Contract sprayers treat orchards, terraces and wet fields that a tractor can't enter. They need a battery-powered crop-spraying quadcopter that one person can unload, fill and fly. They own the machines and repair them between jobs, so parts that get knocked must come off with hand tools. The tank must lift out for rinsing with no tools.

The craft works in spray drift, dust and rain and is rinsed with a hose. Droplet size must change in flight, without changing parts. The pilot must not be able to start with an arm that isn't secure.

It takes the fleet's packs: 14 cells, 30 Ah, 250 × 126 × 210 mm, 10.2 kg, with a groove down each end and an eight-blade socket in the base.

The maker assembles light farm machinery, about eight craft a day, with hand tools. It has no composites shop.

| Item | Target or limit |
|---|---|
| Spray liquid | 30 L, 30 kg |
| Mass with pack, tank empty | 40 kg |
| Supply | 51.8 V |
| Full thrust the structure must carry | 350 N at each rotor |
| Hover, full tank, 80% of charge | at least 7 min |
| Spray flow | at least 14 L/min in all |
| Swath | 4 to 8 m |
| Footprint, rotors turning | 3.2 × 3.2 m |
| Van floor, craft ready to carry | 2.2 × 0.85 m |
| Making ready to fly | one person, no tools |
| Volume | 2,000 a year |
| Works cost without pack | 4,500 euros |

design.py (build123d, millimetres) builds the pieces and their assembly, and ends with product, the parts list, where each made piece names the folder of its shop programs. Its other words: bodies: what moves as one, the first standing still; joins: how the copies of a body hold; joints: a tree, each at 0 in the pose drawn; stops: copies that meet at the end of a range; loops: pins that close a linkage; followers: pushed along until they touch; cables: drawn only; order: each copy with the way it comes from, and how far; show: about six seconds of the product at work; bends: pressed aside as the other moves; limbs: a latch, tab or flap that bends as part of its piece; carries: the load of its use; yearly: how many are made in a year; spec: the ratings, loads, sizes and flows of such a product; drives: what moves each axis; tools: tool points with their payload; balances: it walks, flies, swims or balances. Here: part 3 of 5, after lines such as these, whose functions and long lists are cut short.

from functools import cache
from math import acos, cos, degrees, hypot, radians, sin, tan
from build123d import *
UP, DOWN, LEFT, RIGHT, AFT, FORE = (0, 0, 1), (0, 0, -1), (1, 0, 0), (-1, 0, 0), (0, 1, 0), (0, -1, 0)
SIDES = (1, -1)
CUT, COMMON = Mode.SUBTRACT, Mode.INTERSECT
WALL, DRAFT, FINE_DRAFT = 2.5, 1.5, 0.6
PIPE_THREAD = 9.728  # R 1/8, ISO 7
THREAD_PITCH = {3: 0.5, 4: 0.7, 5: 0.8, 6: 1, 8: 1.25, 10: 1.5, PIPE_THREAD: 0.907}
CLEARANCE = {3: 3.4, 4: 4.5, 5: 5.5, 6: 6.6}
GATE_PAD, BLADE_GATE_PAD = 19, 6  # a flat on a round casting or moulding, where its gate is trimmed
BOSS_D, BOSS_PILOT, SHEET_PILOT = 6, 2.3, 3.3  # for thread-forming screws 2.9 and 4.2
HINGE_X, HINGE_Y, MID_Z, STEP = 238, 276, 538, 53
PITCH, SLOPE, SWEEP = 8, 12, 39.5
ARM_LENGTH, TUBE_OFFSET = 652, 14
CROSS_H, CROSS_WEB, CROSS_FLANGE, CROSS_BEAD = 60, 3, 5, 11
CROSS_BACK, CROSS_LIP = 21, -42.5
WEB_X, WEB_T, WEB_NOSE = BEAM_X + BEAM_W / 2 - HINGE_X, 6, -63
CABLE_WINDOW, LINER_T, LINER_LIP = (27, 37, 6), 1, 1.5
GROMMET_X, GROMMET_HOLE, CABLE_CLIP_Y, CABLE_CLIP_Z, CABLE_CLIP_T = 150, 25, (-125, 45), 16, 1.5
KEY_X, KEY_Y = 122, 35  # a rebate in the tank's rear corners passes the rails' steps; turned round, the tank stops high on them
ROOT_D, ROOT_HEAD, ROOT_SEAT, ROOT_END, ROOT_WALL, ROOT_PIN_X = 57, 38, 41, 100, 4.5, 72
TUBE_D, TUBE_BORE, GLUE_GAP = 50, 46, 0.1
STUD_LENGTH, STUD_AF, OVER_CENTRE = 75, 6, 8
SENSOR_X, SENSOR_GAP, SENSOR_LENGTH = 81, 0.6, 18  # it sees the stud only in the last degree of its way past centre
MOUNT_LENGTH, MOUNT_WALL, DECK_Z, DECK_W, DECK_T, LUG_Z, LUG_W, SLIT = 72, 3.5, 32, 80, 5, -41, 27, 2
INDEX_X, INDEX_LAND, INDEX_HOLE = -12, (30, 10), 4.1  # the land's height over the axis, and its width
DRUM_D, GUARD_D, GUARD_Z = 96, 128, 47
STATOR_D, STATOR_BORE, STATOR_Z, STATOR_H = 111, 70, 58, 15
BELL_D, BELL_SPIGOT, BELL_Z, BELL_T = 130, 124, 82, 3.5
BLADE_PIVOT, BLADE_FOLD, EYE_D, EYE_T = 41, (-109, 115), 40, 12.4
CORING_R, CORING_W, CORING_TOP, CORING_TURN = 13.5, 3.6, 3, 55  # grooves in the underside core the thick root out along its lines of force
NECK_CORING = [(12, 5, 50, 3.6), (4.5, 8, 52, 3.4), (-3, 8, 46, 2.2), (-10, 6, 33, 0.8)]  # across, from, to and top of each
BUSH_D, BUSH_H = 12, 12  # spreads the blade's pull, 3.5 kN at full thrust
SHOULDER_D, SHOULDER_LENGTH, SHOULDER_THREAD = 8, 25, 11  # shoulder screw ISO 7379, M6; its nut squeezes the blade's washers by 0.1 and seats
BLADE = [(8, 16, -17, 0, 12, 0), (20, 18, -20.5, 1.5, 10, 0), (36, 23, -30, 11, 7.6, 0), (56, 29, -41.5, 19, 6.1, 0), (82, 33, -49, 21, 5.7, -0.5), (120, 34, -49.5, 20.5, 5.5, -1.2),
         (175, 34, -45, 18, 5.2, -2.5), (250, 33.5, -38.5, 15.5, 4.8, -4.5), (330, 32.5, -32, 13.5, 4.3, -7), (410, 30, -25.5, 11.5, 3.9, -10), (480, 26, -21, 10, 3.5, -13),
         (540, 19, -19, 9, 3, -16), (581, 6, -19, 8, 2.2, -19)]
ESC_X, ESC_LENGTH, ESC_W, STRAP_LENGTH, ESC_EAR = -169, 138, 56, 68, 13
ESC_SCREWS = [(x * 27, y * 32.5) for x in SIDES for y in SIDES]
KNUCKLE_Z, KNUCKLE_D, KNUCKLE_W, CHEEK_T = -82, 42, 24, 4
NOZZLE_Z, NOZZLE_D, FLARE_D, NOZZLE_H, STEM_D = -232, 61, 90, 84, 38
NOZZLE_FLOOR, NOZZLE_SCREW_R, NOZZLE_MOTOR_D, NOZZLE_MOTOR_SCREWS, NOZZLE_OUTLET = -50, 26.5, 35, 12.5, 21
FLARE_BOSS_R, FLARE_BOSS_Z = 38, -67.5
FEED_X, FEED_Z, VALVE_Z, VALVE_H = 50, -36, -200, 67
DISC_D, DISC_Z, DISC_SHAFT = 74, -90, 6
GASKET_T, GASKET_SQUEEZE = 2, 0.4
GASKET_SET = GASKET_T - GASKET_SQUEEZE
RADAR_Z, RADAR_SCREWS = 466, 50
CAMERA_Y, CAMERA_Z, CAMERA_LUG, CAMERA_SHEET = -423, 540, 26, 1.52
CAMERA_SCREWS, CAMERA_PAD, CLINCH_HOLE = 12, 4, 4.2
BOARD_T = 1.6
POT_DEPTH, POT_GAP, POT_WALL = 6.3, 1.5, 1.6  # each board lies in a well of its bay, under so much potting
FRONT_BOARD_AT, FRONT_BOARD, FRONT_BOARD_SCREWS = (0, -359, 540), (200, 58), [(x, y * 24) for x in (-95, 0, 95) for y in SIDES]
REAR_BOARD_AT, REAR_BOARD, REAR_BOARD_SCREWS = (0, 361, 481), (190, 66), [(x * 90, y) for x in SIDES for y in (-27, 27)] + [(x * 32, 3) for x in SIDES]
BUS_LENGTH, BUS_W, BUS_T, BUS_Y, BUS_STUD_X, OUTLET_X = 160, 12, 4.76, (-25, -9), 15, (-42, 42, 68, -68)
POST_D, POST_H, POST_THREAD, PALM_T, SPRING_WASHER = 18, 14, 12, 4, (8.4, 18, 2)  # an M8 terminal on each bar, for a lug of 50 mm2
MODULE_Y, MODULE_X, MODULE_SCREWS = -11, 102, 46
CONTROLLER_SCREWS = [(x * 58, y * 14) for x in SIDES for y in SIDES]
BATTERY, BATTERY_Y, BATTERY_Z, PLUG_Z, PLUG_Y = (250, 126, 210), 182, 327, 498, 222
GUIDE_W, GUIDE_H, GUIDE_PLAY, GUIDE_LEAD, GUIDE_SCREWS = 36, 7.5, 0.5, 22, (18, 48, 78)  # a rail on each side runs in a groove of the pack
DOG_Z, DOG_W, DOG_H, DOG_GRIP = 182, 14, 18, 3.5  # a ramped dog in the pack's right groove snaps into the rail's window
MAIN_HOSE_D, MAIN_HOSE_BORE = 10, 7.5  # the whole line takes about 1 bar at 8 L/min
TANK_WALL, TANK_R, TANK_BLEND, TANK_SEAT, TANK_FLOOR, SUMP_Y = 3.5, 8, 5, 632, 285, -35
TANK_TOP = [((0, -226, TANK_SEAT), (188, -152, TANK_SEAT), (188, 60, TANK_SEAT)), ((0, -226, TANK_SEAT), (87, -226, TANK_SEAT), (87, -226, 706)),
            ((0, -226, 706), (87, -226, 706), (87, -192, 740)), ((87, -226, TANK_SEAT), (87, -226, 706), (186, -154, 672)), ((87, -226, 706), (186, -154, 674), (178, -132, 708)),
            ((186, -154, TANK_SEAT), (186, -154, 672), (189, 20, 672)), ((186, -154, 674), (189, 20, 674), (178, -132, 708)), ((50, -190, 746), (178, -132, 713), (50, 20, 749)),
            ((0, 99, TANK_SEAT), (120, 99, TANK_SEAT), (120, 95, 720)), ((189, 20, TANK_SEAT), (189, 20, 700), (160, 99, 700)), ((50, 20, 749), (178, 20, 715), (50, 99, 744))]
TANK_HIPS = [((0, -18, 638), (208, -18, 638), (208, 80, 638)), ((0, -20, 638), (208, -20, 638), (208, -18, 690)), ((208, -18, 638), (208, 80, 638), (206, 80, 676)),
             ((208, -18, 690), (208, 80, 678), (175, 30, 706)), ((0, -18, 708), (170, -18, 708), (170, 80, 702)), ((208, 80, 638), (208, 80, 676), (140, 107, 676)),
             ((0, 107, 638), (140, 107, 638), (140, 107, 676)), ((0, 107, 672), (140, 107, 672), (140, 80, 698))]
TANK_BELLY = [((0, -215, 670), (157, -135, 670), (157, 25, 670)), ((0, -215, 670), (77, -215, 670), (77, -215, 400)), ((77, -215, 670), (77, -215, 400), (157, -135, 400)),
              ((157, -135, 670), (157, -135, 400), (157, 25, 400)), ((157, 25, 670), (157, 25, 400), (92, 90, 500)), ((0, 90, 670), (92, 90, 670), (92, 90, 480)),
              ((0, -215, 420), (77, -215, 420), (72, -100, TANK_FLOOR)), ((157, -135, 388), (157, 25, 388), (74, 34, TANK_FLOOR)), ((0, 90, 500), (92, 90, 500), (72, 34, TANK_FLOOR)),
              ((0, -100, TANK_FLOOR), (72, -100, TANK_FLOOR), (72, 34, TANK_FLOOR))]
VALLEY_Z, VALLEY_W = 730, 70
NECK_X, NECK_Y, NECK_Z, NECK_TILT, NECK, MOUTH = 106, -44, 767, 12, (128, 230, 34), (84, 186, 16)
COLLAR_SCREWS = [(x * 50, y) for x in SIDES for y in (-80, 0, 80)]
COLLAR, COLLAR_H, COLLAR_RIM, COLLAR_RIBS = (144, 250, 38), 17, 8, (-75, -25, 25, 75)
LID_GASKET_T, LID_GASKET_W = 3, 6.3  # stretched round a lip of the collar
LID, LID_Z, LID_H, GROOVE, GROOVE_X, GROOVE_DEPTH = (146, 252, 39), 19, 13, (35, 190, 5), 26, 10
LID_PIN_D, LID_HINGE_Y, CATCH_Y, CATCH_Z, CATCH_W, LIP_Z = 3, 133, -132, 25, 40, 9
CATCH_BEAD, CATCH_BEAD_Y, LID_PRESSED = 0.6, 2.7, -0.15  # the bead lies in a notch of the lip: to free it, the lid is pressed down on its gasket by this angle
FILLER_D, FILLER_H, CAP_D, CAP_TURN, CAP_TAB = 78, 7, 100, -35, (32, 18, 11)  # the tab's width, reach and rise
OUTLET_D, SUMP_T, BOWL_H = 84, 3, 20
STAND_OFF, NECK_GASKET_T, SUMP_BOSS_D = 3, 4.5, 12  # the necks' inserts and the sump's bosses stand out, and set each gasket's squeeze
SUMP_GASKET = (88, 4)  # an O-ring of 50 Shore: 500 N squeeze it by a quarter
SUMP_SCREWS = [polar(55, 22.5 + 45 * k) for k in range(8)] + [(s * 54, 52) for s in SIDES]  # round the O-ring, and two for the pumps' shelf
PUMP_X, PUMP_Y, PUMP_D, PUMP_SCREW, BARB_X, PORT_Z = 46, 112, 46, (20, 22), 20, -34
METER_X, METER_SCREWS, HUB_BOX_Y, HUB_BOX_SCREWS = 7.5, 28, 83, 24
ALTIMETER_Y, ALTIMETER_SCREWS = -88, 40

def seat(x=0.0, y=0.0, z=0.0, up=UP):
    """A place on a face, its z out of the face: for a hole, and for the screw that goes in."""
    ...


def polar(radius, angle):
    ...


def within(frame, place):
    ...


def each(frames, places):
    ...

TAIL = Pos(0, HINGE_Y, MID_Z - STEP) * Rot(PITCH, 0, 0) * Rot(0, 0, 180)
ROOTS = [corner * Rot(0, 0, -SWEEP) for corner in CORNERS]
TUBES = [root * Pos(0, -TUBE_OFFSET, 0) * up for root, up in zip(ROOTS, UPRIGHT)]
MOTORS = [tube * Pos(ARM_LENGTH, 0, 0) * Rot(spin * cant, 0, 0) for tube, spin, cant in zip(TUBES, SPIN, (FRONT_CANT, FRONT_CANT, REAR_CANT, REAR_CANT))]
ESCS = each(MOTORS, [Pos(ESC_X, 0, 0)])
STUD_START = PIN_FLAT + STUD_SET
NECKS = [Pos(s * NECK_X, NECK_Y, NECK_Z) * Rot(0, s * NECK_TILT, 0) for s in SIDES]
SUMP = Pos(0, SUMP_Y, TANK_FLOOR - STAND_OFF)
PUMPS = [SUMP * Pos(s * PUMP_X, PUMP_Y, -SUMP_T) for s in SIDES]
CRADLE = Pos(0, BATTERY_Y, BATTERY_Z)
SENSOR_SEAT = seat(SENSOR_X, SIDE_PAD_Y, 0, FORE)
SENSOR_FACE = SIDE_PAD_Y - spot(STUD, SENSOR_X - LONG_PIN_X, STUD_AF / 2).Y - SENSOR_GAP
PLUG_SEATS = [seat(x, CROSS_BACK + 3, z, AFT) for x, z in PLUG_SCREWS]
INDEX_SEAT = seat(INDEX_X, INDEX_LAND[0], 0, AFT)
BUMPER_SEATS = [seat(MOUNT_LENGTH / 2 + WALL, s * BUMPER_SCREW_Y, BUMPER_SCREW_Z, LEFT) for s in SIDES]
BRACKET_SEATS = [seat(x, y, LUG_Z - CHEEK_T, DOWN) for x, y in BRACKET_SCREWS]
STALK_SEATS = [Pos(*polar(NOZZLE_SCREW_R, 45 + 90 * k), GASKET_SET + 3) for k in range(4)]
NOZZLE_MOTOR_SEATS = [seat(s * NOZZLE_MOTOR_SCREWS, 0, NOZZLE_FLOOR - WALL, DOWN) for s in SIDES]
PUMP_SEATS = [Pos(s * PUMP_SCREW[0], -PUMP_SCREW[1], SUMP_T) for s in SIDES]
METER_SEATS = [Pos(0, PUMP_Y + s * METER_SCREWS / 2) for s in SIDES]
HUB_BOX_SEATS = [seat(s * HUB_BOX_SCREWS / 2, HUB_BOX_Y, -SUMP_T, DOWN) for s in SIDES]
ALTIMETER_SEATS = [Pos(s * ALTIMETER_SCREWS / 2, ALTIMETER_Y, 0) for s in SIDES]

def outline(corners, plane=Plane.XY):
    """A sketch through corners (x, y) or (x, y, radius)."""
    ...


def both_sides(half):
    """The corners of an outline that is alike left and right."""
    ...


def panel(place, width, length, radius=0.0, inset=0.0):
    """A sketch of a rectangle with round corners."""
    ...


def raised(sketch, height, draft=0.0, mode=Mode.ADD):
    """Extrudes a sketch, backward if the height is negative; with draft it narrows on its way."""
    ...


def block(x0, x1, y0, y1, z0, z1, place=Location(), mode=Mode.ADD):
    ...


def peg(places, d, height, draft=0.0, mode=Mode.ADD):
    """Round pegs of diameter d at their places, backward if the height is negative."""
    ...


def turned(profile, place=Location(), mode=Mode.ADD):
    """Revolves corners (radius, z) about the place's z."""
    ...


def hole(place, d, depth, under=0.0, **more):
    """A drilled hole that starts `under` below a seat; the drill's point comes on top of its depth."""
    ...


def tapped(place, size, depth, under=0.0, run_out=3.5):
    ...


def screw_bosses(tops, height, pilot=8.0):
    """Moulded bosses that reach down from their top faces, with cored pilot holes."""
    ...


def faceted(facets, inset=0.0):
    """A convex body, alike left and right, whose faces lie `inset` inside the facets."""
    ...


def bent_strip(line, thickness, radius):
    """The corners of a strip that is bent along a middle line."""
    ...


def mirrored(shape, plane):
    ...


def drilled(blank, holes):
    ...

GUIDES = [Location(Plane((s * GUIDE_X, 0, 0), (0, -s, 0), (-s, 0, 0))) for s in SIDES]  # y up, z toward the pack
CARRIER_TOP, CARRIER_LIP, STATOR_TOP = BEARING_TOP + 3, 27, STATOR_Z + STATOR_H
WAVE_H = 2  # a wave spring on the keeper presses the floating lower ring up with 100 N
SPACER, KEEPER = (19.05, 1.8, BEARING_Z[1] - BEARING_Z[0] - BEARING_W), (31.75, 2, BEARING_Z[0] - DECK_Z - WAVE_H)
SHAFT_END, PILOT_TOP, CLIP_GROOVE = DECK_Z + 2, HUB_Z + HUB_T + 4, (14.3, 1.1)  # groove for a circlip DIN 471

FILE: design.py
def blade_section(x, lead, trail, pitch, thickness, rise):
    """Points on the upper and the lower skin of a cambered airfoil, from the leading edge back."""
    skins, chord, camber = {1: [], -1: []}, lead - trail, 0.04 * min(pitch / 10, 1)
    for t in (0, 0.03, 0.1, 0.22, 0.4, 0.6, 0.78, 0.9, 0.97, 1):
        y, half = lead - t * chord, (0.45 + (thickness / 2 - 0.45) * 2.6 * t ** 0.5 * (1 - t)) * (0 < t < 1)
        for s in SIDES:
            skins[s].append(Vector(x, y, rise + y * tan(radians(pitch)) + 4 * camber * chord * t * (1 - t) + s * half))
    return skins[1], skins[-1]


def blade_curve(points):
    return Edge.make_spline(points, parameters=list(range(len(points))))


def blade_eye():
    bore, r = BUSH_D / 2 - 0.04, EYE_D / 2
    with BuildPart() as part:
        turned([(bore, 0), (bore + 0.04, -EYE_T / 2), (r - 0.1, -EYE_T / 2), (r, 0), (r - 0.1, EYE_T / 2), (bore + 0.04, EYE_T / 2)], Rot(0, 0, 180))
        for s in SIDES:
            raised(panel(Pos(1 - r, 0), 2.2, BLADE_GATE_PAD), s * BLADE_GATE_PAD / 2, 1)
    return part.part


def blade_airfoil():
    with BuildPart() as part:
        loft([Face(Wire([blade_curve(skin) for skin in blade_section(*row)])) for row in BLADE])
    return part.part


def blade_coring():
    """A groove round the back of the eye, and others along the neck."""
    low, half = -EYE_T / 2 - 1, CORING_W / 2
    section = [(CORING_R - half, low), (CORING_R + half, low), (CORING_R + half - 0.3, CORING_TOP, 1), (CORING_R - half + 0.3, CORING_TOP, 1)]
    with BuildPart() as part:
        revolve(outline(section, Plane.XZ.rotated((0, 0, CORING_TURN))), Axis.Z, 360 - 2 * CORING_TURN)
        for across, start, end, top in NECK_CORING:
            raised(panel(Pos((start + end) / 2, across, low), end - start, CORING_W - 0.8, 1.2), top - low, DRAFT)
    return part.part


@cache
def make_blade_ccw():
    """Blades are weighed and fitted in pairs that match within 0.5 g."""
    with BuildPart() as part:
        add(blade_airfoil())
        add(blade_eye())
        add(blade_coring(), mode=CUT)
    return part.part


def make_blade_cw():
    return mirrored(make_blade_ccw(), Plane.XZ)


BUMPER_FACE = Plane.YZ.offset(MOUNT_LENGTH / 2)


def bumper_body(inset):
    with BuildPart() as part:
        for half, depth, draft in (([(19, -32), (31, -4), (31, 21)], 13, 8), ([(13.5, -45), (17, -18), (15, 18)], 26, 3)):
            with BuildSketch(BUMPER_FACE) as base:
                Polygon(*both_sides(half), align=None)
                offset(amount=-inset - 0.1, kind=Kind.INTERSECTION)
            raised(base.sketch, depth - inset, draft)
    return part.part


def bumper_notch():
    """A drain, and the way out for a nozzle's hose and lead."""
    with BuildPart() as part:
        raised(panel(BUMPER_FACE.location * Pos(0, -45), 12, 10), 21, 3)
    return part.part


def make_bumper():
    """Closes the tube's end, and takes the knock when an arm touches the ground."""
    with BuildPart() as part:
        add(bumper_body(0))
        raised(outline(both_sides([(20, -36, 3), (33, -5, 3), (33, DECK_Z - 0.5, 3)]), BUMPER_FACE), WALL, 3)
        add([bumper_body(WALL), bumper_notch()], mode=CUT)
        peg(BUMPER_SEATS, CLEARANCE[3], -WALL, mode=CUT)
    return part.part


# ---------------------------------------------------------------- disc nozzle

NOZZLE_BRACKET_HOLES = [hole(seat(0, KNUCKLE_W / 2 + CHEEK_T + 1, KNUCKLE_Z, AFT), 6.2, KNUCKLE_W + 2 * CHEEK_T + 5)]


def nozzle_bracket_moulding():
    """A clevis under the motor mount."""
    tip, lean = KNUCKLE_Z - KNUCKLE_D / 2, tan(radians(FINE_DRAFT))
    with BuildPart() as part:
        raised(panel(Pos(0, 0, LUG_Z), 80, KNUCKLE_W + 2 * CHEEK_T + 2 * (LUG_Z - KNUCKLE_Z - 5) * lean), tip - LUG_Z, FINE_DRAFT)
        extrude(outline(both_sides([(25, tip, 22), (30, LUG_Z)]), Plane.XZ), 30, both=True, mode=COMMON)
        raised(panel(Pos(0, 0, tip), 90, KNUCKLE_W + 2 * KNUCKLE_D * lean), LUG_Z - CHEEK_T - tip, FINE_DRAFT, CUT)
        peg(BRACKET_SEATS, CLEARANCE[3] + 0.1, -CHEEK_T, FINE_DRAFT, CUT)
    return part.part


def make_nozzle_bracket():
    return drilled(nozzle_bracket_moulding(), NOZZLE_BRACKET_HOLES)


STALK_EYE = KNUCKLE_Z - NOZZLE_Z
STEM_TOP, LEAD_X = STALK_EYE - KNUCKLE_D / 2 - 3, 10.5
STALK_HOLES = [hole(Pos(LEAD_X, 0, STALK_EYE + KNUCKLE_D / 2), 5.5, KNUCKLE_D + 10)] + [hole(p * seat(z=-3, up=DOWN), 3.2, 4.5) for p in STALK_SEATS]


def stalk_core(wall):
    r = STEM_D / 2 - wall
    with BuildPart() as part:
        turned([(0, GASKET_SET), (r + 3.5, GASKET_SET), (r + 3, 21), (r, 27), (r - 1, STEM_TOP - wall - 0.5), (0, STEM_TOP - wall - 0.5)])
    return part.part


def stalk_moulding():
    """The nozzle's lid, its hollow stem on four gussets, and a cored eye for the clevis."""
    r, eye = STEM_D / 2, KNUCKLE_D / 2
    with BuildPart() as part:
        peg(Pos(0, 0, GASKET_SET), NOZZLE_D, 4)
        for place, s in zip(STALK_SEATS[::2], SIDES):
            split(bisect_by=Plane(place * Rot(-s * FINE_DRAFT, 0, 0)), keep=Keep.BOTTOM)
        turned([(0, GASKET_SET), (r + 3.6, GASKET_SET), (r + 3.2, 23, 4), (r, 28), (r - 0.5, STEM_TOP - 1), (0, STEM_TOP)])
        for s in SIDES:
            face = Plane.XZ.offset(s * KNUCKLE_W / 2)
            raised(outline(both_sides([(17, STEM_TOP - 3), (eye, STALK_EYE - 8), (eye, STALK_EYE + eye, eye - 2)]), Plane.XZ), s * KNUCKLE_W / 2, 1)
            raised(outline(both_sides([(15, STEM_TOP + 0.5, 2), (eye - 3, STALK_EYE - 8), (eye - 3, STALK_EYE + eye - 3, eye - 5)]), face), s * (1.5 - KNUCKLE_W / 2), 2, CUT)
            peg(seat(z=STALK_EYE, up=(0, -s, 0)), 12.6, KNUCKLE_W / 2, DRAFT)
            peg(seat(z=STALK_EYE, up=(0, -s, 0)), 6.2, KNUCKLE_W / 2, -FINE_DRAFT, CUT)
        with BuildPart():
            for s in SIDES:
                raised(panel(Plane.XZ.location * Pos(0, 14), NOZZLE_D, 22), s * WALL / 2, DRAFT)
                raised(panel(Plane.XZ.location * Pos(0, 14), WALL + 0.6, 22), s * NOZZLE_D / 2, FINE_DRAFT)
            turned([(0, 0), (NOZZLE_D / 2 - 0.6, 0), (NOZZLE_D / 2 - 0.6, 9), (r + 2, 22), (0, 22)], Rot(0, 0, 45), COMMON)
        add(stalk_core(WALL), mode=CUT)
    return part.part


def make_nozzle_stalk():
    return drilled(stalk_moulding(), STALK_HOLES)


FEED_SEAT = seat(NOZZLE_D / 2 + 3.5, 0, FEED_Z, LEFT)
HOUSING_HOLES = [dict(tapped(FEED_SEAT, PIPE_THREAD, 10, -0.5, 4.6), pitch=THREAD_PITCH[PIPE_THREAD])]


def housing_moulding():
    """The liquid fills the room round the motor, cools it, and falls through the floor on the disc."""
    r, flare, floor = NOZZLE_D / 2, FLARE_D / 2, NOZZLE_FLOOR
    with BuildPart() as part:
        turned([(r - WALL, 0), (r, 0), (r + 0.8, -64, 6), (flare - 0.3, 8 - NOZZLE_H, 4), (flare, -NOZZLE_H), (flare - WALL, -NOZZLE_H), (flare - WALL - 0.3, 6.8 - NOZZLE_H, 2),
                (r - 1.7, -65.2, 8), (r - 2, floor - WALL), (5, floor - WALL), (5.1, floor), (r - WALL - 0.6, floor)])
        raised(panel(Pos(r + 1.5, 0, FEED_Z + 8), 4 - 30 * tan(radians(FINE_DRAFT)), 15), -41, -FINE_DRAFT)
        peg([Pos(*polar(FLARE_BOSS_R, 90 * k), FLARE_BOSS_Z) for k in range(1, 4)], 4.5, -5, -3)
        for k in range(4):
            raised(panel(Rot(0, 0, 45 + 90 * k) * Pos(NOZZLE_SCREW_R + 1.4, 0), 2, BOSS_D + 1), floor - 1, -FINE_DRAFT)
        screw_bosses([Pos(p.position.X, p.position.Y, 0) for p in STALK_SEATS], -floor + 1, 9.5)
        peg(NOZZLE_MOTOR_SEATS, CLEARANCE[3], -WALL, mode=CUT)
        peg([Pos(p.position.X, p.position.Y, floor - WALL) for p in STALK_SEATS], 4.4, 32, 1, CUT)
        peg([Pos(0, s * NOZZLE_OUTLET, floor) for s in SIDES], 6.5, -WALL, mode=CUT)
    return part.part


def make_nozzle_housing():
    return drilled(housing_moulding(), HOUSING_HOLES)


NOZZLE_GASKET = (NOZZLE_D + 0.4, NOZZLE_MOTOR_D - 0.6)


def make_nozzle_gasket():
    with BuildPart() as part:
        peg(Location(), NOZZLE_GASKET[0], GASKET_T)
        peg(Location(), NOZZLE_GASKET[1], GASKET_T, mode=CUT)
        peg([Pos(p.position.X, p.position.Y, 0) for p in STALK_SEATS], 3, GASKET_T, mode=CUT)
    return part.part


DISC_HUB, SHAFT_FLAT = 10, 2.5


def make_spray_disc():
    with BuildPart() as part:
        turned([(1.7, 0), (DISC_D / 2, 0), (DISC_D / 2 - 0.2, WALL), (5.7, WALL), (5.5, DISC_HUB), (1.7, DISC_HUB)])
        for k in range(18):
            raised(panel(Rot(0, 0, 20 * k) * Pos(DISC_D / 2 - 8, 0, WALL), 14, 1.4), 2.2, 3)
        with BuildPart(mode=CUT):
            peg(Pos(0, 0, WALL), DISC_SHAFT + 0.04, DISC_HUB, -FINE_DRAFT)
            split(bisect_by=Plane(Pos(SHAFT_FLAT + 0.02, 0, WALL) * Rot(0, 90 + FINE_DRAFT, 0)), keep=Keep.BOTTOM)
    return part.part


# ---------------------------------------------------------------- tank

def tank_lobe(facets):
    with BuildPart() as part:
        add(faceted(facets, TANK_R))
        offset(amount=TANK_R + TANK_BLEND)
    return part.part


@cache
def swollen_tank():
    """The tank, larger all round by its blend radius: taking that off again rounds the hollow edges."""
    with BuildPart() as part:
        add(tank_lobe(TANK_TOP))
        x, z = VALLEY_W / 2 - 2, VALLEY_Z + TANK_BLEND
        extrude(outline(both_sides([(x, z, 3), (x + 40, z + 40)]), Plane.XZ), 300, both=True, mode=CUT)
        add(tank_lobe(TANK_HIPS))
        with BuildPart():
            add(tank_lobe(TANK_BELLY))
            for s in SIDES:
                raised(panel(Pos(s * (KEY_X + TANK_BLEND + 50), KEY_Y + TANK_BLEND + 50), 100, 100, 1), NECK_Z, mode=CUT)
        for place in NECKS:
            with BuildPart() as neck:
                raised(panel(place * Pos(0, 0, TANK_BLEND), *NECK, -TANK_BLEND), -75)
                fillet(neck.faces().sort_by(Axis(place))[-1].edges(), 6 + TANK_BLEND)
    return part.part


def tank_body(inset):
    with BuildPart() as part:
        add(swollen_tank())
        offset(amount=-TANK_BLEND - inset)
    return part.part


# Blind M4 inserts, melted in from inside until the flange lies on the wall; the screw only draws it tighter. They are not moulded in
INSERT_HOLE, INSERT_H, INSERT_THREAD, INSERT_FLANGE = 7.5, 11, 9, (14, 1.5)
INSERT_D = INSERT_HOLE + 0.1  # the middle of the knurl, which is 8 over its crests
# The floor's inserts lie under the liquid: they are drawn in cold, onto an O-ring in the flange, and end inside the thinnest wall
FLOOR_INSERT_SHANK, FLOOR_INSERT_FLANGE = 2.5, (16, 2.5)
NECK_SEATS, FLOOR_SEATS = each(NECKS, [Pos(x, y) for x, y in COLLAR_SCREWS]), [seat(x, SUMP_Y + y, TANK_FLOOR, DOWN) for x, y in SUMP_SCREWS]


def make_tank():
    with BuildPart() as part:
        add(tank_body(0))
        add(tank_body(TANK_WALL), mode=CUT)
        for place in NECKS:
            extrude(panel(place, *MOUTH), 2 * TANK_WALL, both=True, mode=CUT)
        peg(Pos(0, SUMP_Y, TANK_FLOOR), OUTLET_D, 2 * TANK_WALL, mode=CUT)
        peg(NECK_SEATS + FLOOR_SEATS, INSERT_HOLE, -2 * TANK_WALL, mode=CUT)
    return part.part


NECK_GASKET_INSETS = (5, 1)  # from the neck's outside, and into its mouth


def make_neck_gasket():
    with BuildPart() as part:
        extrude(panel(Location(), *NECK, NECK_GASKET_INSETS[0]), NECK_GASKET_T)
        extrude(panel(Location(), *MOUTH, NECK_GASKET_INSETS[1]), NECK_GASKET_T, mode=CUT)
        peg([Pos(x, y) for x, y in COLLAR_SCREWS], INSERT_HOLE, NECK_GASKET_T, mode=CUT)
    return part.part


LUG_T, COLLAR_LUG_X, LID_LUG_X, CATCH_LUG_X = 5, 27.5, 22.1, CATCH_W / 2 + 2.8
HINGE_PIN, CATCH_PIN = 60, 50
COLLAR_HOLES = [hole(seat(s * (HINGE_PIN / 2 + 1), LID_HINGE_Y, LID_Z, (s, 0, 0)), LID_PIN_D - 0.05, 8) for s in SIDES]

def collar_moulding():
    """A flange on the tank's neck, inside a rim of channel section, with hinge lugs behind and a lip for the catch."""
    with BuildPart() as part:
        raised(panel(Pos(0, 0, COLLAR_H), *COLLAR), -COLLAR_H, DRAFT)
        raised(panel(Pos(0, 0, COLLAR_H), *COLLAR, LID_GASKET_W - 0.3), LID_GASKET_T, DRAFT)
        for s in SIDES:
            raised(panel(Pos(s * COLLAR_LUG_X, LID_HINGE_Y - 2.5, COLLAR_H), LUG_T, 14), -2.5, 1)
            raised(panel(Pos(s * COLLAR_LUG_X, LID_HINGE_Y - 5.5, COLLAR_H), LUG_T, 8), -7, 1)
            raised(panel(Pos(s * COLLAR_LUG_X, LID_HINGE_Y, COLLAR_H), LUG_T, 9), 6.5, 1)
        for x in (-14, 0, 14):
            raised(panel(Pos(x, CATCH_Y + 3.8, COLLAR_H), WALL, 9), LIP_Z - COLLAR_H, 1)
        raised(panel(Pos(0, CATCH_Y + CATCH_BEAD_Y + 0.6, LIP_Z), CATCH_W, 4.2), CATCH_BEAD + 0.2, 40, CUT)
        for y in COLLAR_RIBS:
            for s in SIDES:
                raised(panel(Pos(s * COLLAR[0] / 2, y, COLLAR_H), 3, 6), 2 - COLLAR_H, DRAFT)
        with BuildPart(mode=CUT):
            raised(panel(Location(), *COLLAR, WALL), COLLAR_H - WALL, 1)
            raised(panel(Pos(0, 0, COLLAR_H), *COLLAR, COLLAR_RIM - 2), -COLLAR_H, DRAFT, CUT)
        raised(panel(Pos(0, 0, COLLAR_H + LID_GASKET_T), *COLLAR, COLLAR_RIM), WALL - COLLAR_H - LID_GASKET_T, DRAFT, CUT)
        raised(panel(Pos(0, 0, WALL), *MOUTH), -WALL, 3, CUT)
        peg([Pos(x, y) for x, y in COLLAR_SCREWS], CLEARANCE[4], WALL, mode=CUT)
    return part.part


def make_collar():
    return drilled(collar_moulding(), COLLAR_HOLES)


def make_lid_gasket():
    with BuildPart() as part:
        extrude(panel(Location(), *COLLAR), LID_GASKET_T)
        extrude(panel(Location(), *COLLAR, LID_GASKET_W), LID_GASKET_T, mode=CUT)
    return part.part


LID_TOP = LID_Z + LID_H
LID_HOLES = [hole(seat(s * HINGE_PIN / 2, y, z, (s, 0, 0)), LID_PIN_D + play, 13) for s in SIDES for y, z, play in ((LID_HINGE_Y, LID_Z, 0.2), (CATCH_Y, CATCH_Z, -0.05))]


def lid_body(inset, filler):
    with BuildPart() as part:
        raised(panel(Pos(0, 0, LID_Z), *LID, inset), LID_H - inset, 2)
        fillet(part.faces().sort_by(Axis.Z)[-1].edges(), 3.5 - inset)
        for s in SIDES:
            raised(panel(Pos(s * GROOVE_X, 0, LID_TOP), *GROOVE, -inset), -GROOVE_DEPTH - inset, 5, CUT)
        if filler:
            peg(Pos(0, 0, LID_TOP + FILLER_H), FILLER_D - 2 * inset, -FILLER_H - LID_H, -1)
    return part.part


def lid_moulding(filler):
    with BuildPart() as part:
        add(lid_body(0, filler))
        for s in SIDES:
            raised(panel(Pos(s * LID_LUG_X, LID_HINGE_Y - 2.5, LID_Z), LUG_T, 14), 5.5, 1)
            raised(panel(Pos(s * LID_LUG_X, LID_HINGE_Y, LID_Z), LUG_T, 9), -4.5, 1)
            raised(panel(Pos(s * CATCH_LUG_X, CATCH_Y + 2, LID_Z), LUG_T, 13), 10, 1)
        add(lid_body(WALL, filler), mode=CUT)
    return part.part


def make_lid():
    return drilled(lid_moulding(False), LID_HOLES)


def make_filler_lid():
    return drilled(lid_moulding(True), LID_HOLES)


def make_catch():
    """Hangs from the lid and hooks under the collar's lip, right below its pin; its heel stops it on the lid. Drawn along x."""
    hook = LIP_Z - CATCH_Z
    shape = [(5.2, 3.8), (-4.2, 3.8, 3.5), (-4.2, hook - 3, 2), (-15, hook - 8), (-14, hook - 10.5), (-2, hook - 4.4), (6, hook - 3), (6, hook - 0.9),
             *[(CATCH_BEAD_Y + s * 0.3, hook + CATCH_BEAD) for s in SIDES], (CATCH_BEAD_Y - 1.3, hook), (-1.4, hook), (-1.4, -3.8), (3.8, -3.8, 3.5)]
    with BuildPart() as part:
        for s in SIDES:
            raised(outline(shape, Plane.YZ), s * CATCH_W / 2, FINE_DRAFT)
            peg(seat(up=(s, 0, 0)), LID_PIN_D + 0.1, CATCH_W / 2, -FINE_DRAFT, CUT)
    return part.part


CAP_H, CAP_PLUG = 6, 8


def under_cap_tab():
    width, reach, rise = CAP_TAB
    with BuildPart() as part:
        extrude(outline([(-CAP_D / 2, 0), (-CAP_D / 2 - 5, rise), (-CAP_D / 2 - reach - 5, rise), (-CAP_D / 2 - reach - 8, 0)], Plane.YZ), width, both=True)
    return part.part


def make_filler_cap():
    """A soft eight-sided plug with a cranked thumb tab."""
    width, reach, rise = CAP_TAB
    tab = [(4, 0), (4, 3), (-2.5, rise + 3, 3), (-reach - 2, rise + 3), (-reach - 2, 0)]
    plug = FILLER_D / 2 - WALL + 0.5
    with BuildPart() as part:
        raised(outline([(*polar(CAP_D / 2 + 2, 22.5 + 45 * k), 14) for k in range(8)]), CAP_H, 20)
        with BuildPart():
            extrude(outline(tab, Plane.YZ.shift_origin((0, -CAP_D / 2, 0))), width, both=True)
            raised(panel(Pos(0, -CAP_D / 2), width, 2 * reach, 5), 2 * rise, DRAFT, COMMON)
            add(under_cap_tab(), mode=CUT)
        turned([(0, 0), (plug, 0), (plug - 0.1, 1 - CAP_PLUG), (plug - 0.8, -CAP_PLUG), (0, -CAP_PLUG)])
        peg(Pos(0, 0, -CAP_PLUG), 2 * plug - 4.4, CAP_PLUG + CAP_H - 3.5, 1, CUT)
        turned([(plug + 2.6, 0), (plug + 8, 0), (plug + 7, CAP_H - WALL), (plug + 2.8, CAP_H - WALL)], mode=CUT)
        peg(Pos(0, 0, CAP_H), 2 * plug - 10, -1.2, 45, CUT)
        peg(Location(), 2.5, CAP_H, mode=CUT)  # lets air in as the tank empties
    return part.part


SUMP_PLAN = both_sides([(32, -112, 8), (36, -66, 6), (70, -66, 12), (70, 68, 10), (77, 80, 8), (77, 143, 30)])
BOWL_TAPS = [seat(x, y, -BOWL_H, DOWN) for x, y in ((BARB_X, 0), (-BARB_X, 0), (0, 22))]  # two elbows and the drain cock
BOWL_PAD, ELBOW_THREAD, GAUGE_THREAD = 5, 11.5, 10.5  # the fittings pass through the bowl's floor, with a nut on the far side
GAUGE_SEAT, TOWER_D = Pos(0, -20, 0), 26  # the gauge stands on a tower that fills the strainer's hole
STRAINER_T = 3


def gauge_tower(inset, top):
    with BuildPart() as part:
        peg(GAUGE_SEAT, TOWER_D - 2 * inset, -BOWL_H, -1)
        split(bisect_by=Plane.XY.offset(top), keep=Keep.BOTTOM)
    return part.part


def make_sump():
    """Closes the tank's outlet with a bowl, and carries the pumps behind and the height radar in front."""
    r = OUTLET_D / 2
    with BuildPart() as part:
        raised(outline(SUMP_PLAN), -10, DRAFT)
        with BuildSketch(Plane.XY.offset(-10)) as tray:
            add(outline(SUMP_PLAN))
            offset(amount=-WALL)
        raised(tray.sketch, 10 - SUMP_T, DRAFT, CUT)
        turned([(0, -1), (r + 1, -1), (r - 1, -BOWL_H, 6), (0, -BOWL_H)])
        turned([(0, 0), (r - 2, 0), (r - 4, SUMP_T - BOWL_H, 3), (0, SUMP_T - BOWL_H)], mode=CUT)
        turned([(r, 0), (SUMP_GASKET[0] / 2 + 0.1, 0), (SUMP_GASKET[0] / 2, STAND_OFF - 0.5), (r + 0.1, STAND_OFF - 0.5)])
        pads = [Pos(p.position.X, p.position.Y, BOWL_PAD - BOWL_H) for p in BOWL_TAPS]
        peg(pads, 18, -3, -3)
        add(gauge_tower(0, 1))
        add(gauge_tower(WALL, -BOWL_PAD), mode=CUT)
        for places, d in ((pads, 10), (GAUGE_SEAT, 8)):
            peg(places, d + 0.4, -BOWL_PAD, 1, CUT)
        pumps = [within(SUMP, p) for p in PUMPS]
        peg(pumps, PUMP_D + 1, SUMP_T, 1, CUT)
        peg([Pos(x, y, -SUMP_T) for x, y in ((METER_X, PUMP_Y), (-METER_X, PUMP_Y), (0, HUB_BOX_Y))], MAIN_HOSE_D + 2, SUMP_T, 1, CUT)
        peg([Pos(x, y) for x, y in SUMP_SCREWS], SUMP_BOSS_D, STAND_OFF, 3)
        peg([Pos(x, y, STAND_OFF) for x, y in SUMP_SCREWS], CLEARANCE[4] + 0.2, -STAND_OFF - SUMP_T, 1, CUT)
        peg([Pos(p.position.X, p.position.Y, -SUMP_T) for p in each(pumps, PUMP_SEATS) + METER_SEATS + HUB_BOX_SEATS + ALTIMETER_SEATS], CLEARANCE[3] + 0.1, SUMP_T, 1, CUT)
    return part.part


# ---------------------------------------------------------------- boards

def bare_board(size, screws):
    with BuildPart() as part:
        extrude(panel(Location(), *size, 3), BOARD_T)
        peg([Pos(x, y) for x, y in screws], 3.2, BOARD_T, mode=CUT)
    return part.part


def make_signal_board():
    return bare_board(FRONT_BOARD, FRONT_BOARD_SCREWS)


BUSES = [Pos(0, y, BOARD_T) * Rot(0, 0, turn) for y, turn in zip(BUS_Y, (0, 180))]  # plus, minus
BUS_STUDS = each(BUSES, [Pos(BUS_STUD_X, 0, BUS_T)])


def make_power_board():
    return bare_board(REAR_BOARD, REAR_BOARD_SCREWS)


def make_bus_bar():
    with BuildPart() as part:
        extrude(panel(Location(), BUS_LENGTH, BUS_W, 2), BUS_T)
    return part.part


# ---------------------------------------------------------------- bought parts

CAP_HEADS = {3: (5.5, 2.5), 4: (7, 3), 5: (8.5, 4), 6: (10, 5), 8: (13, 6)}  # head, key
BUTTON_HEADS = {3: (5.7, 2), 4: (7.6, 2.5), 5: (9.5, 3), 6: (10.5, 4)}
LOCKNUTS = {4: (7, 3.2, 5), 6: (10, 5.2, 7)}  # flats, hexagon's height, height


@cache
def make_screw(name):
    standard, size = name.split()
    d, length = map(float, size.lstrip("M").split("x"))
    with BuildPart() as part:
        if standard == "TAPPING":
            turned([(0, -length), (0.1 * d, -length), (d / 2, 0.8 * d - length), (d / 2, 0), (0.95 * d, 0), (0.95 * d, 0.83 * d, 0.4 * d), (0, 0.83 * d)])
            for turn in (0, 90):
                block(-d / 2, d / 2, -0.12 * d, 0.12 * d, 0.4 * d, d, Rot(0, 0, turn), CUT)
        else:
            head, key = (CAP_HEADS if standard == "ISO4762" else BUTTON_HEADS)[d]
            crown = [(head / 2, 0.9 * d), (0.45 * head, d)] if standard == "ISO4762" else [(head / 2, 0.08 * d), (0.44 * head, 0.28 * d), (0.62 * key, 0.55 * d)]
            turned([(0, -length), (0.39 * d, -length), (d / 2, 0.11 * d - length), (d / 2, 0), (head / 2, 0), *crown, (0, crown[-1][1])])
            hexagon(Pos(0, 0, crown[-1][1]), key, -0.55 * crown[-1][1], CUT)
    return part.part


def hexagon(place, flats, height, mode=Mode.ADD):
    raised(outline([polar(flats / 3 ** 0.5, 60 * k) for k in range(6)], Plane(place)), height, mode=mode)


def make_shoulder_screw():
    r, end = SHOULDER_D / 2 - 0.015, -SHOULDER_LENGTH - SHOULDER_THREAD
    with BuildPart() as part:
        turned([(0, end), (2.4, end), (3, end + 0.6), (3, -SHOULDER_LENGTH), (r, -SHOULDER_LENGTH), (r, 0), (6.5, 0), (6.5, 5), (6, 5.5), (0, 5.5)])
        hexagon(Pos(0, 0, 5.5), 4, -3.3, CUT)
    return part.part


def make_locknut(d):
    flats, body, height = LOCKNUTS[d]
    with BuildPart() as part:
        hexagon(Location(), flats, body)
        peg(Pos(0, 0, body), 0.94 * flats, height - body, 15)
        peg(Location(), d, height, mode=CUT)
    return part.part


def make_ring(bore, outside, height):
    """A washer, bush, bearing ring or length of hose."""
    with BuildPart() as part:
        peg(Location(), outside, height)
        peg(Location(), bore, height, mode=CUT)
    return part.part


def make_blind_insert():
    with BuildPart() as part:
        peg(Location(), INSERT_D, -INSERT_H)
        peg(Pos(0, 0, -STAND_OFF - TANK_WALL), INSERT_FLANGE[0], -INSERT_FLANGE[1])
        peg(Location(), 4, -INSERT_THREAD, mode=CUT)
    return part.part


def make_floor_insert():
    face = Pos(0, 0, -FLOOR_INSERT_SHANK)
    with BuildPart() as part:
        peg(Location(), INSERT_D, -INSERT_H)
        chamfer(part.edges().sort_by(Axis.Z)[-1], 0.5)
        peg(face, FLOOR_INSERT_FLANGE[0], -FLOOR_INSERT_FLANGE[1])
        turned([(4, 0), (4, -GLAND_DEPTH), (4 + GLAND_W, -GLAND_DEPTH), (4 + GLAND_W, 0)], face, CUT)
        peg(Location(), 4, -INSERT_THREAD, mode=CUT)
    return part.part


def make_clinch_nut():
    with BuildPart() as part:
        turned([(1.5, -0.9), (CLINCH_HOLE / 2, -0.9), (CLINCH_HOLE / 2, 0), (3.15, 0), (3.15, 1.5), (1.5, 1.5)])
    return part.part


def make_thin_nut(d, flats):
    with BuildPart() as part:
        hexagon(Location(), flats, d / 2)
        peg(Location(), d, d / 2, mode=CUT)
    return part.part


CORD, GLAND_W, GLAND_DEPTH = 1.5, 2, 1.15  # an O-ring and its groove under a fitting's shoulder


def make_o_ring(bore, cord=CORD):
    with BuildPart() as part:
        Torus((bore + cord) / 2, cord / 2)
    return part.part


def make_dowel(d, length):
    with BuildPart() as part:
        peg(Location(), d, length)
        chamfer(part.edges().filter_by(GeomType.CIRCLE), 0.3)
    return part.part


def make_circlip():
    with BuildPart() as part:
        add(make_ring(CLIP_GROOVE[0], 18.7, 1))
        block(0, 12, -1, 1, 0, 1, mode=CUT)
    return part.part


def make_wave_spring():
    r, t = KEEPER[0] / 2, 0.4
    waves = [(k * (r - 1) / 2, WAVE_H if k % 2 else t / 2) for k in range(-3, 4)]
    with BuildPart() as part:
        extrude(outline(bent_strip(waves, t, 1), Plane.XZ), r + 1, both=True)
        add(Pos(0, 0, -1) * make_ring(2 * r - 5, 2 * r, 3 * WAVE_H), mode=COMMON)
    return part.part


def make_grommet(hole_d, wall):
    r, lip = hole_d / 2, 0.08 * hole_d
    with BuildPart() as part:
        turned([(r - 1.8, -wall - 2, 0.8), (r + lip, -wall - 2, 0.8), (r + lip, -wall), (r, -wall), (r, 0), (r + lip, 0), (r + lip, 2, 0.8), (r - 1.8, 2, 0.8)])
    return part.part


def make_window_grommet():
    with BuildPart() as part:
        extrude(panel(Location(), *CABLE_WINDOW), WEB_T / 2, both=True)
        for s in SIDES:
            raised(panel(Pos(0, 0, s * WEB_T / 2), *CABLE_WINDOW, -LINER_LIP), s * LINER_LIP)
        extrude(panel(Location(), *CABLE_WINDOW, LINER_T), WEB_T, both=True, mode=CUT)
    return part.part


def make_cable_clip():
    """A saddle over three cables that lie along y."""
    t = CABLE_CLIP_T
    with BuildPart() as part:
        extrude(outline(bent_strip([(-5, t / 2), (5, t / 2), (5, 6.2 + t / 2), (27, 6.2 + t / 2), (27, 0)], t, 0.5), Plane.XZ), 5, both=True)
        peg(Location(), 3.2, t, mode=CUT)
    return part.part


STUD_THREAD = 6


def make_latch_stud():
    along = Pos(STUD_START, 0, 0) * Rot(0, 90, 0)
    with BuildPart() as part:
        hexagon(along, STUD_AF, STUD_LENGTH)
        peg(along, 4, -STUD_THREAD)
        peg(along * Pos(0, 0, STUD_LENGTH), 4, -10, mode=CUT)
    return part.part


TUBE_SLOT = (56, 22, 10)  # under the controller, for its leads


def make_arm_tube(k):
    """The hole for the index screw is drilled at the cant of that corner's motor."""
    with BuildPart() as part:
        along, length = Pos(ROOT_SEAT, 0, 0) * Rot(0, 90, 45), ARM_LENGTH + MOUNT_LENGTH / 2 - ROOT_SEAT
        peg(along, TUBE_D, length)
        chamfer(part.edges().filter_by(GeomType.CIRCLE), 0.6)
        peg(along, TUBE_BORE, length, mode=CUT)
        peg(Pos(ROOT_PIN_X, 0, -TUBE_D), 4, 2 * TUBE_D, mode=CUT)
        raised(panel(within(TUBES[k], ESCS[k]), *TUBE_SLOT), TUBE_D, mode=CUT)
        peg(within(TUBES[k], ROOTS[k] * SENSOR_SEAT), CLEARANCE[6], -12, mode=CUT)
        peg(within(TUBES[k], MOTORS[k] * INDEX_SEAT), INDEX_HOLE, -12, mode=CUT)
    return part.part


def make_stator():
    """A laminated stack with its wound teeth."""
    with BuildPart() as part:
        peg(Pos(0, 0, STATOR_Z), STATOR_D, STATOR_H)
        peg(Pos(0, 0, STATOR_Z), STATOR_BORE, STATOR_H, mode=CUT)
        with Locations((0, 0, STATOR_Z + STATOR_H / 2)):
            with PolarLocations(STATOR_D / 2 - 8, 36):
                Box(13, 6, STATOR_H + 7)
    return part.part


def make_magnet_ring():
    with BuildPart() as part:
        turned([(BELL_SPIGOT / 2, GUARD_Z + 2), (BELL_D / 2, GUARD_Z + 2), (BELL_D / 2, BELL_Z), (BELL_SPIGOT / 2, BELL_Z), (BELL_SPIGOT / 2, STATOR_TOP + 1), (STATOR_D / 2 + 0.6, STATOR_TOP + 1),
                (STATOR_D / 2 + 0.6, STATOR_Z - 1), (BELL_SPIGOT / 2, STATOR_Z - 1)])
    return part.part


ESC_TOP, ESC_BOOT, LAMP, LAMP_X, LAMP_Z = 57, 19.5, (22, 32, 3), -19, 74
ESC_LID_X, ESC_LID_H = 13 - ESC_LENGTH / 2, 12
ESC_LID_SCREWS = [Pos(ESC_LID_X, s * 16, ESC_TOP + ESC_LID_H) for s in SIDES]


def make_speed_controller():
    half = ESC_LENGTH / 2
    with BuildPart() as part:
        raised(panel(Pos(0, 0, TUBE_D / 2 - 3), ESC_LENGTH, ESC_W, 6), ESC_TOP - TUBE_D / 2 + 3)
        block(-STRAP_LENGTH / 2, STRAP_LENGTH / 2, -ESC_W / 2, ESC_W / 2, SLIT / 2, TUBE_D / 2)
        raised(panel(Pos(0, 0, SLIT / 2), STRAP_LENGTH, 2 * ESC_SCREWS[0][1] + 10, 5), ESC_EAR - SLIT / 2)
        raised(panel(Pos(LAMP_X, 0, ESC_TOP), 44, ESC_W - 2, 4), LAMP_Z - ESC_TOP, 12)
        raised(panel(Pos(ESC_LID_X, 0, ESC_TOP), 22, ESC_W - 8, 4), ESC_LID_H, 12)
        with Locations((half - 33, 0, ESC_TOP + 4)):
            with GridLocations(0, 6, 1, 9):
                Box(60, 2.2, 8)
        peg(Pos(-half, 0, 0) * Rot(0, 90, 0), TUBE_D, ESC_LENGTH, mode=CUT)
        raised(panel(Pos(LAMP_X, 0, LAMP_Z), *LAMP), -2, mode=CUT)
        peg([Pos(x, y) for x, y in ESC_SCREWS], CLEARANCE[4], ESC_EAR, mode=CUT)
        raised(panel(Pos(0, 0, ESC_BOOT), *TUBE_SLOT, 0.3), TUBE_D / 2 + 1 - ESC_BOOT)  # a rubber boot takes the leads through the tube's slot
        for place in ESC_LID_SCREWS:
            peg(place, 5.5, 2, 10)
            hexagon(place * Pos(0, 0, 2), 2.5, -1.5, CUT)
    return part.part


def make_arm_lamp():
    with BuildPart() as part:
        raised(panel(Location(), *LAMP), 2, 20)
        raised(panel(Location(), *LAMP), -2)
    return part.part


def make_lock_sensor():
    with BuildPart() as part:
        peg(Pos(0, 0, SENSOR_FACE), 6, -SENSOR_LENGTH)
        hexagon(Location(), 8, 2.5)
    return part.part


NOZZLE_MOTOR_H = 62


def make_nozzle_motor():
    with BuildPart() as part:
        turned([(DISC_SHAFT / 2 + 0.03, NOZZLE_FLOOR), (NOZZLE_MOTOR_D / 2, NOZZLE_FLOOR), (NOZZLE_MOTOR_D / 2, NOZZLE_FLOOR + NOZZLE_MOTOR_H, 2), (0, NOZZLE_FLOOR + NOZZLE_MOTOR_H),
                (0, NOZZLE_FLOOR + 30), (DISC_SHAFT / 2 + 0.03, NOZZLE_FLOOR + 30)])
        peg(NOZZLE_MOTOR_SEATS, 3, -WALL - 7, mode=CUT)
    return part.part


def make_nozzle_shaft():
    with BuildPart() as part:
        peg(Pos(0, 0, DISC_Z + WALL), DISC_SHAFT, NOZZLE_FLOOR + 30 - DISC_Z - WALL)
        block(SHAFT_FLAT, 5, -5, 5, DISC_Z, DISC_Z + DISC_HUB + 2, mode=CUT)
        peg(Pos(0, 0, DISC_Z + WALL), 3, 8, mode=CUT)
    return part.part


KNOB_H = 24


def make_knob():
    with BuildPart() as part:
        turned([(3, 0), (17, 0), (17, 6), (14, 7), (13, KNOB_H, 2), (0, KNOB_H), (0, 16), (3, 16)])
    return part.part


ELBOW_REACH, ELBOW_RISE, HOSE_D, HOSE_BORE, HOSE_GRIP = FEED_X - FEED_SEAT.position.X, 28, 8, 6, 12
PIPE_GRIP = 6.5  # the standard's length of engagement
DROP_HOSE = VALVE_Z - NOZZLE_Z - FEED_Z - ELBOW_RISE + 2 * HOSE_GRIP


def make_feed_elbow():
    inward = seat(up=RIGHT)
    with BuildPart() as part:
        turned([(0, -7), (6, -7, 1), (6, 10), (7, 12), (7, ELBOW_RISE), (0, ELBOW_RISE)])
        peg(inward, 11, ELBOW_REACH - 1)
        peg(inward, PIPE_THREAD, ELBOW_REACH + PIPE_GRIP)
        peg(inward, HOSE_BORE, ELBOW_REACH + PIPE_GRIP, mode=CUT)
        peg(Pos(0, 0, -4), HOSE_BORE + 0.5, ELBOW_RISE, mode=CUT)
        peg(Pos(0, 0, ELBOW_RISE), HOSE_D, -HOSE_GRIP, mode=CUT)
    return part.part


def make_check_valve():
    hose, main, bore, stop = HOSE_D / 2, MAIN_HOSE_D / 2, HOSE_BORE / 2, VALVE_H - HOSE_GRIP
    with BuildPart() as part:
        turned([(hose, 0), (7, 0), (7, 16), (10.5, 28), (11, 42), (8, 48), (8, VALVE_H), (main, VALVE_H), (main, stop), (bore, stop), (bore, HOSE_GRIP), (hose, HOSE_GRIP)])
    return part.part


CAMERA_FACE, HEADLAMP_X = -35, 40


def make_camera():
    with BuildPart() as part:
        raised(panel(Pos(0, -10, -7) * Rot(90, 0, 0), 118, 33, 16), -CAMERA_FACE - 10)
        fillet(part.faces().sort_by(Axis.Y)[0].edges(), 3)
        block(-CAMERA_LUG / 2, CAMERA_LUG / 2, -10, 6, -6, 6)
        peg(seat(CAMERA_LUG, up=RIGHT), 4.2, 2 * CAMERA_LUG, mode=CUT)
        turned([(0, 0), (12, 0), (11, 7), (8, 7), (7, 5), (0, 6.5)], seat(0, CAMERA_FACE, -7, FORE))
    return part.part


def make_headlamp():
    with BuildPart() as part:
        turned([(0, 0), (11, 0), (10, 1.5), (0, 2.5)])
    return part.part


def radar_case(width, height, depth, screws):
    with BuildPart() as part:
        raised(panel(Location(), width + 12, height + 6, 6), 7)
        raised(panel(Pos(0, 0, 7), width, height, 8), depth - 7, 3)
        fillet(part.faces().sort_by(Axis.Z)[-1].edges(), 4)
        peg([Pos(s * screws / 2, 0) for s in SIDES], 3, 8, mode=CUT)
    return part.part


def make_front_radar():
    return radar_case(88, 78, 26, RADAR_SCREWS)


def make_height_radar():
    return radar_case(44, 34, 48, ALTIMETER_SCREWS)


FC_H, MODULE_H, FC_SOCKET, RADIO_SOCKET = 26, 16, (18, -33, 11), (11, -28, 9)


def make_flight_controller():
    with BuildPart() as part:
        raised(panel(Location(), 128, 44, 5), 3)
        raised(panel(Location(), 106, 54, 4), FC_H - 6)
        with Locations((0, 0, FC_H - 3)):
            with GridLocations(0, 5.5, 1, 9):
                Box(96, 2, 6)
        peg([seat(k * FC_SOCKET[0], *FC_SOCKET[1:], AFT) for k in range(-2, 3)], 10, 6)
        peg([Pos(x, y) for x, y in CONTROLLER_SCREWS], CLEARANCE[3], 3, mode=CUT)
    return part.part


def make_radio_module(sockets):
    with BuildPart() as part:
        raised(panel(Location(), MODULE_SCREWS + 10, 16, 4), 3)
        raised(panel(Location(), 36, 44, 3), MODULE_H)
        peg([seat(k * RADIO_SOCKET[0], *RADIO_SOCKET[1:], AFT) for k in sockets], 8, 7)
        peg([Pos(s * MODULE_SCREWS / 2, 0) for s in SIDES], CLEARANCE[3], 3, mode=CUT)
    return part.part


def make_antenna():
    with BuildPart() as part:
        peg(Location(), 4, -6)
        peg(Location(), 7, 24)
        turned([(0, 0), (10, 0), (9, 52, 3), (0, 52)], Pos(0, 0, 22) * Rot(-PITCH, 0, 0))
    return part.part


def make_battery():
    width, depth, height = BATTERY
    with BuildPart() as part:
        raised(panel(Location(), width, depth, 8), height)
        chamfer(part.edges().group_by(Axis.Z)[0] + part.edges().group_by(Axis.Z)[-1], 4)
        for y in (-22, 22):
            raised(panel(Pos(0, y, height), 130, 26, 6), -20, mode=CUT)
        block(-58, 58, -20, 20, height - 20, height - 8, mode=CUT)
        peg(Pos(90, 0, height), 16, -1.5, mode=CUT)
        block(-41, 41, PLUG_Y - BATTERY_Y - 0.5, depth, 0, PLUG_Z - BATTERY_Z, mode=CUT)
        add(CRADLE.inverse() * plug_contacts(1), mode=CUT)
        floor, half = GUIDE_H + GUIDE_PLAY, GUIDE_W / 2 + GUIDE_PLAY
        for guide in GUIDES:
            raised(outline(both_sides([(half + 6, 0), (half, 12), (half, height)]), Plane(guide)), floor, mode=CUT)
        block(-half, half, height - 20, height, 0, 24, GUIDES[1], CUT)
        dog = [(DOG_Z, floor), (DOG_Z, WALL - DOG_GRIP), (DOG_Z - 3, WALL - DOG_GRIP), (DOG_Z - DOG_H, WALL + 0.5), (DOG_Z - DOG_H, floor)]
        extrude(outline(dog, Plane(GUIDES[1] * Location(Plane.YZ))), DOG_W / 2, both=True)
    return part.part


PLUG_BLADES, PLUG_PIN_X = [s * x for x in (7, 14, 21, 28) for s in SIDES], 35  # four blades of 150 A to a pole


def plug_contacts(longer):
    """Blades with bevelled tips, between two guide pins that meet the pack first."""
    with BuildPart() as part:
        for x in PLUG_BLADES:
            extrude(outline(both_sides([(1, -1), (1, 14 + longer), (0.3, 16 + longer)]), Plane.XZ.offset(-PLUG_Y - 11).shift_origin((x, PLUG_Y + 11, PLUG_Z))), 7, both=True)
        for s in SIDES:
            turned([(0, -1), (3, -1), (3, 20 + longer), (0.8, 26 + longer), (0, 26 + longer)], Pos(s * PLUG_PIN_X, PLUG_Y + 11, PLUG_Z))
    return part.part


def make_battery_plug():
    """Upright blades on a block that sits on the pitched cross beam; drawn in the beam's frame."""
    with BuildPart() as part:
        block(-40, 40, PLUG_Y, HINGE_Y, PLUG_Z - 34, PLUG_Z, TAIL.inverse())
        add(TAIL.inverse() * plug_contacts(0))
        split(bisect_by=Plane((0, CROSS_BACK, 0), z_dir=AFT))
        block(-55, 55, CROSS_BACK, CROSS_BACK + 3, -CROSS_H / 2, CROSS_H / 2)
        block(-31, 31, CROSS_BACK, CROSS_BACK + 3, -15, 15, mode=CUT)
        peg(PLUG_SEATS, CLEARANCE[4], -3, mode=CUT)
    return part.part


OUTLET_H, BUS_COVER = 14, POT_DEPTH - BUS_T


def make_power_outlet():
    """A keyed two-pole socket, mated with its plug, that stands on both bus bars."""
    with BuildPart() as part:
        extrude(outline(both_sides([(11, BUS_COVER), (11, OUTLET_H - 4), (7, OUTLET_H)]), Plane.XZ), 14, both=True)
        peg([Pos(0, s * (BUS_Y[1] - BUS_Y[0]) / 2) for s in SIDES], 9, BUS_COVER)
    return part.part


def make_terminal_post():
    with BuildPart() as part:
        raised(panel(Location(), POST_D + 2, BUS_W - 1), BUS_COVER)
        peg(Pos(0, 0, BUS_COVER), POST_D, POST_H - BUS_COVER)
        peg(Pos(0, 0, POST_H), 8, -POST_THREAD, mode=CUT)
    return part.part


LUG_END, BARREL_D = (0, -37, PALM_T - 7), 15


def make_cable_lug():
    """It lies on its back, so that the sleeved barrel passes under the cross beam's lip."""
    with BuildPart() as part:
        raised(outline(both_sides([(6, -18), (POST_D / 2, -9), (POST_D / 2, POST_D / 2, POST_D / 2 - 0.5)])), PALM_T)
        turned([(0, 0), (BARREL_D / 2, 0), (BARREL_D / 2, 22, 2), (0, 22)], seat(*LUG_END, AFT))
        peg(Location(), 8.4, PALM_T, mode=CUT)
    return part.part


def make_terminal_boot():
    """Pushed on the screw's head; its skirt stands on the potting."""
    r, washer, low = POST_D / 2 + 1, PALM_T + SPRING_WASHER[2], BUS_COVER - POST_H
    head, top = CAP_HEADS[8][0] / 2 - 0.2, washer + 8
    with BuildPart() as part:
        turned([(r, low), (r + 1.5, low), (r + 1.5, washer + 2, 1), (head + 1.5, washer + 2), (head + 1.5, top + 1.5, 2), (0, top + 1.5), (0, top), (head, top), (head, washer + 0.5), (r, washer + 0.5)])
        block(-POST_D / 2, POST_D / 2, -2 * r, 0, low, PALM_T, mode=CUT)
    return part.part
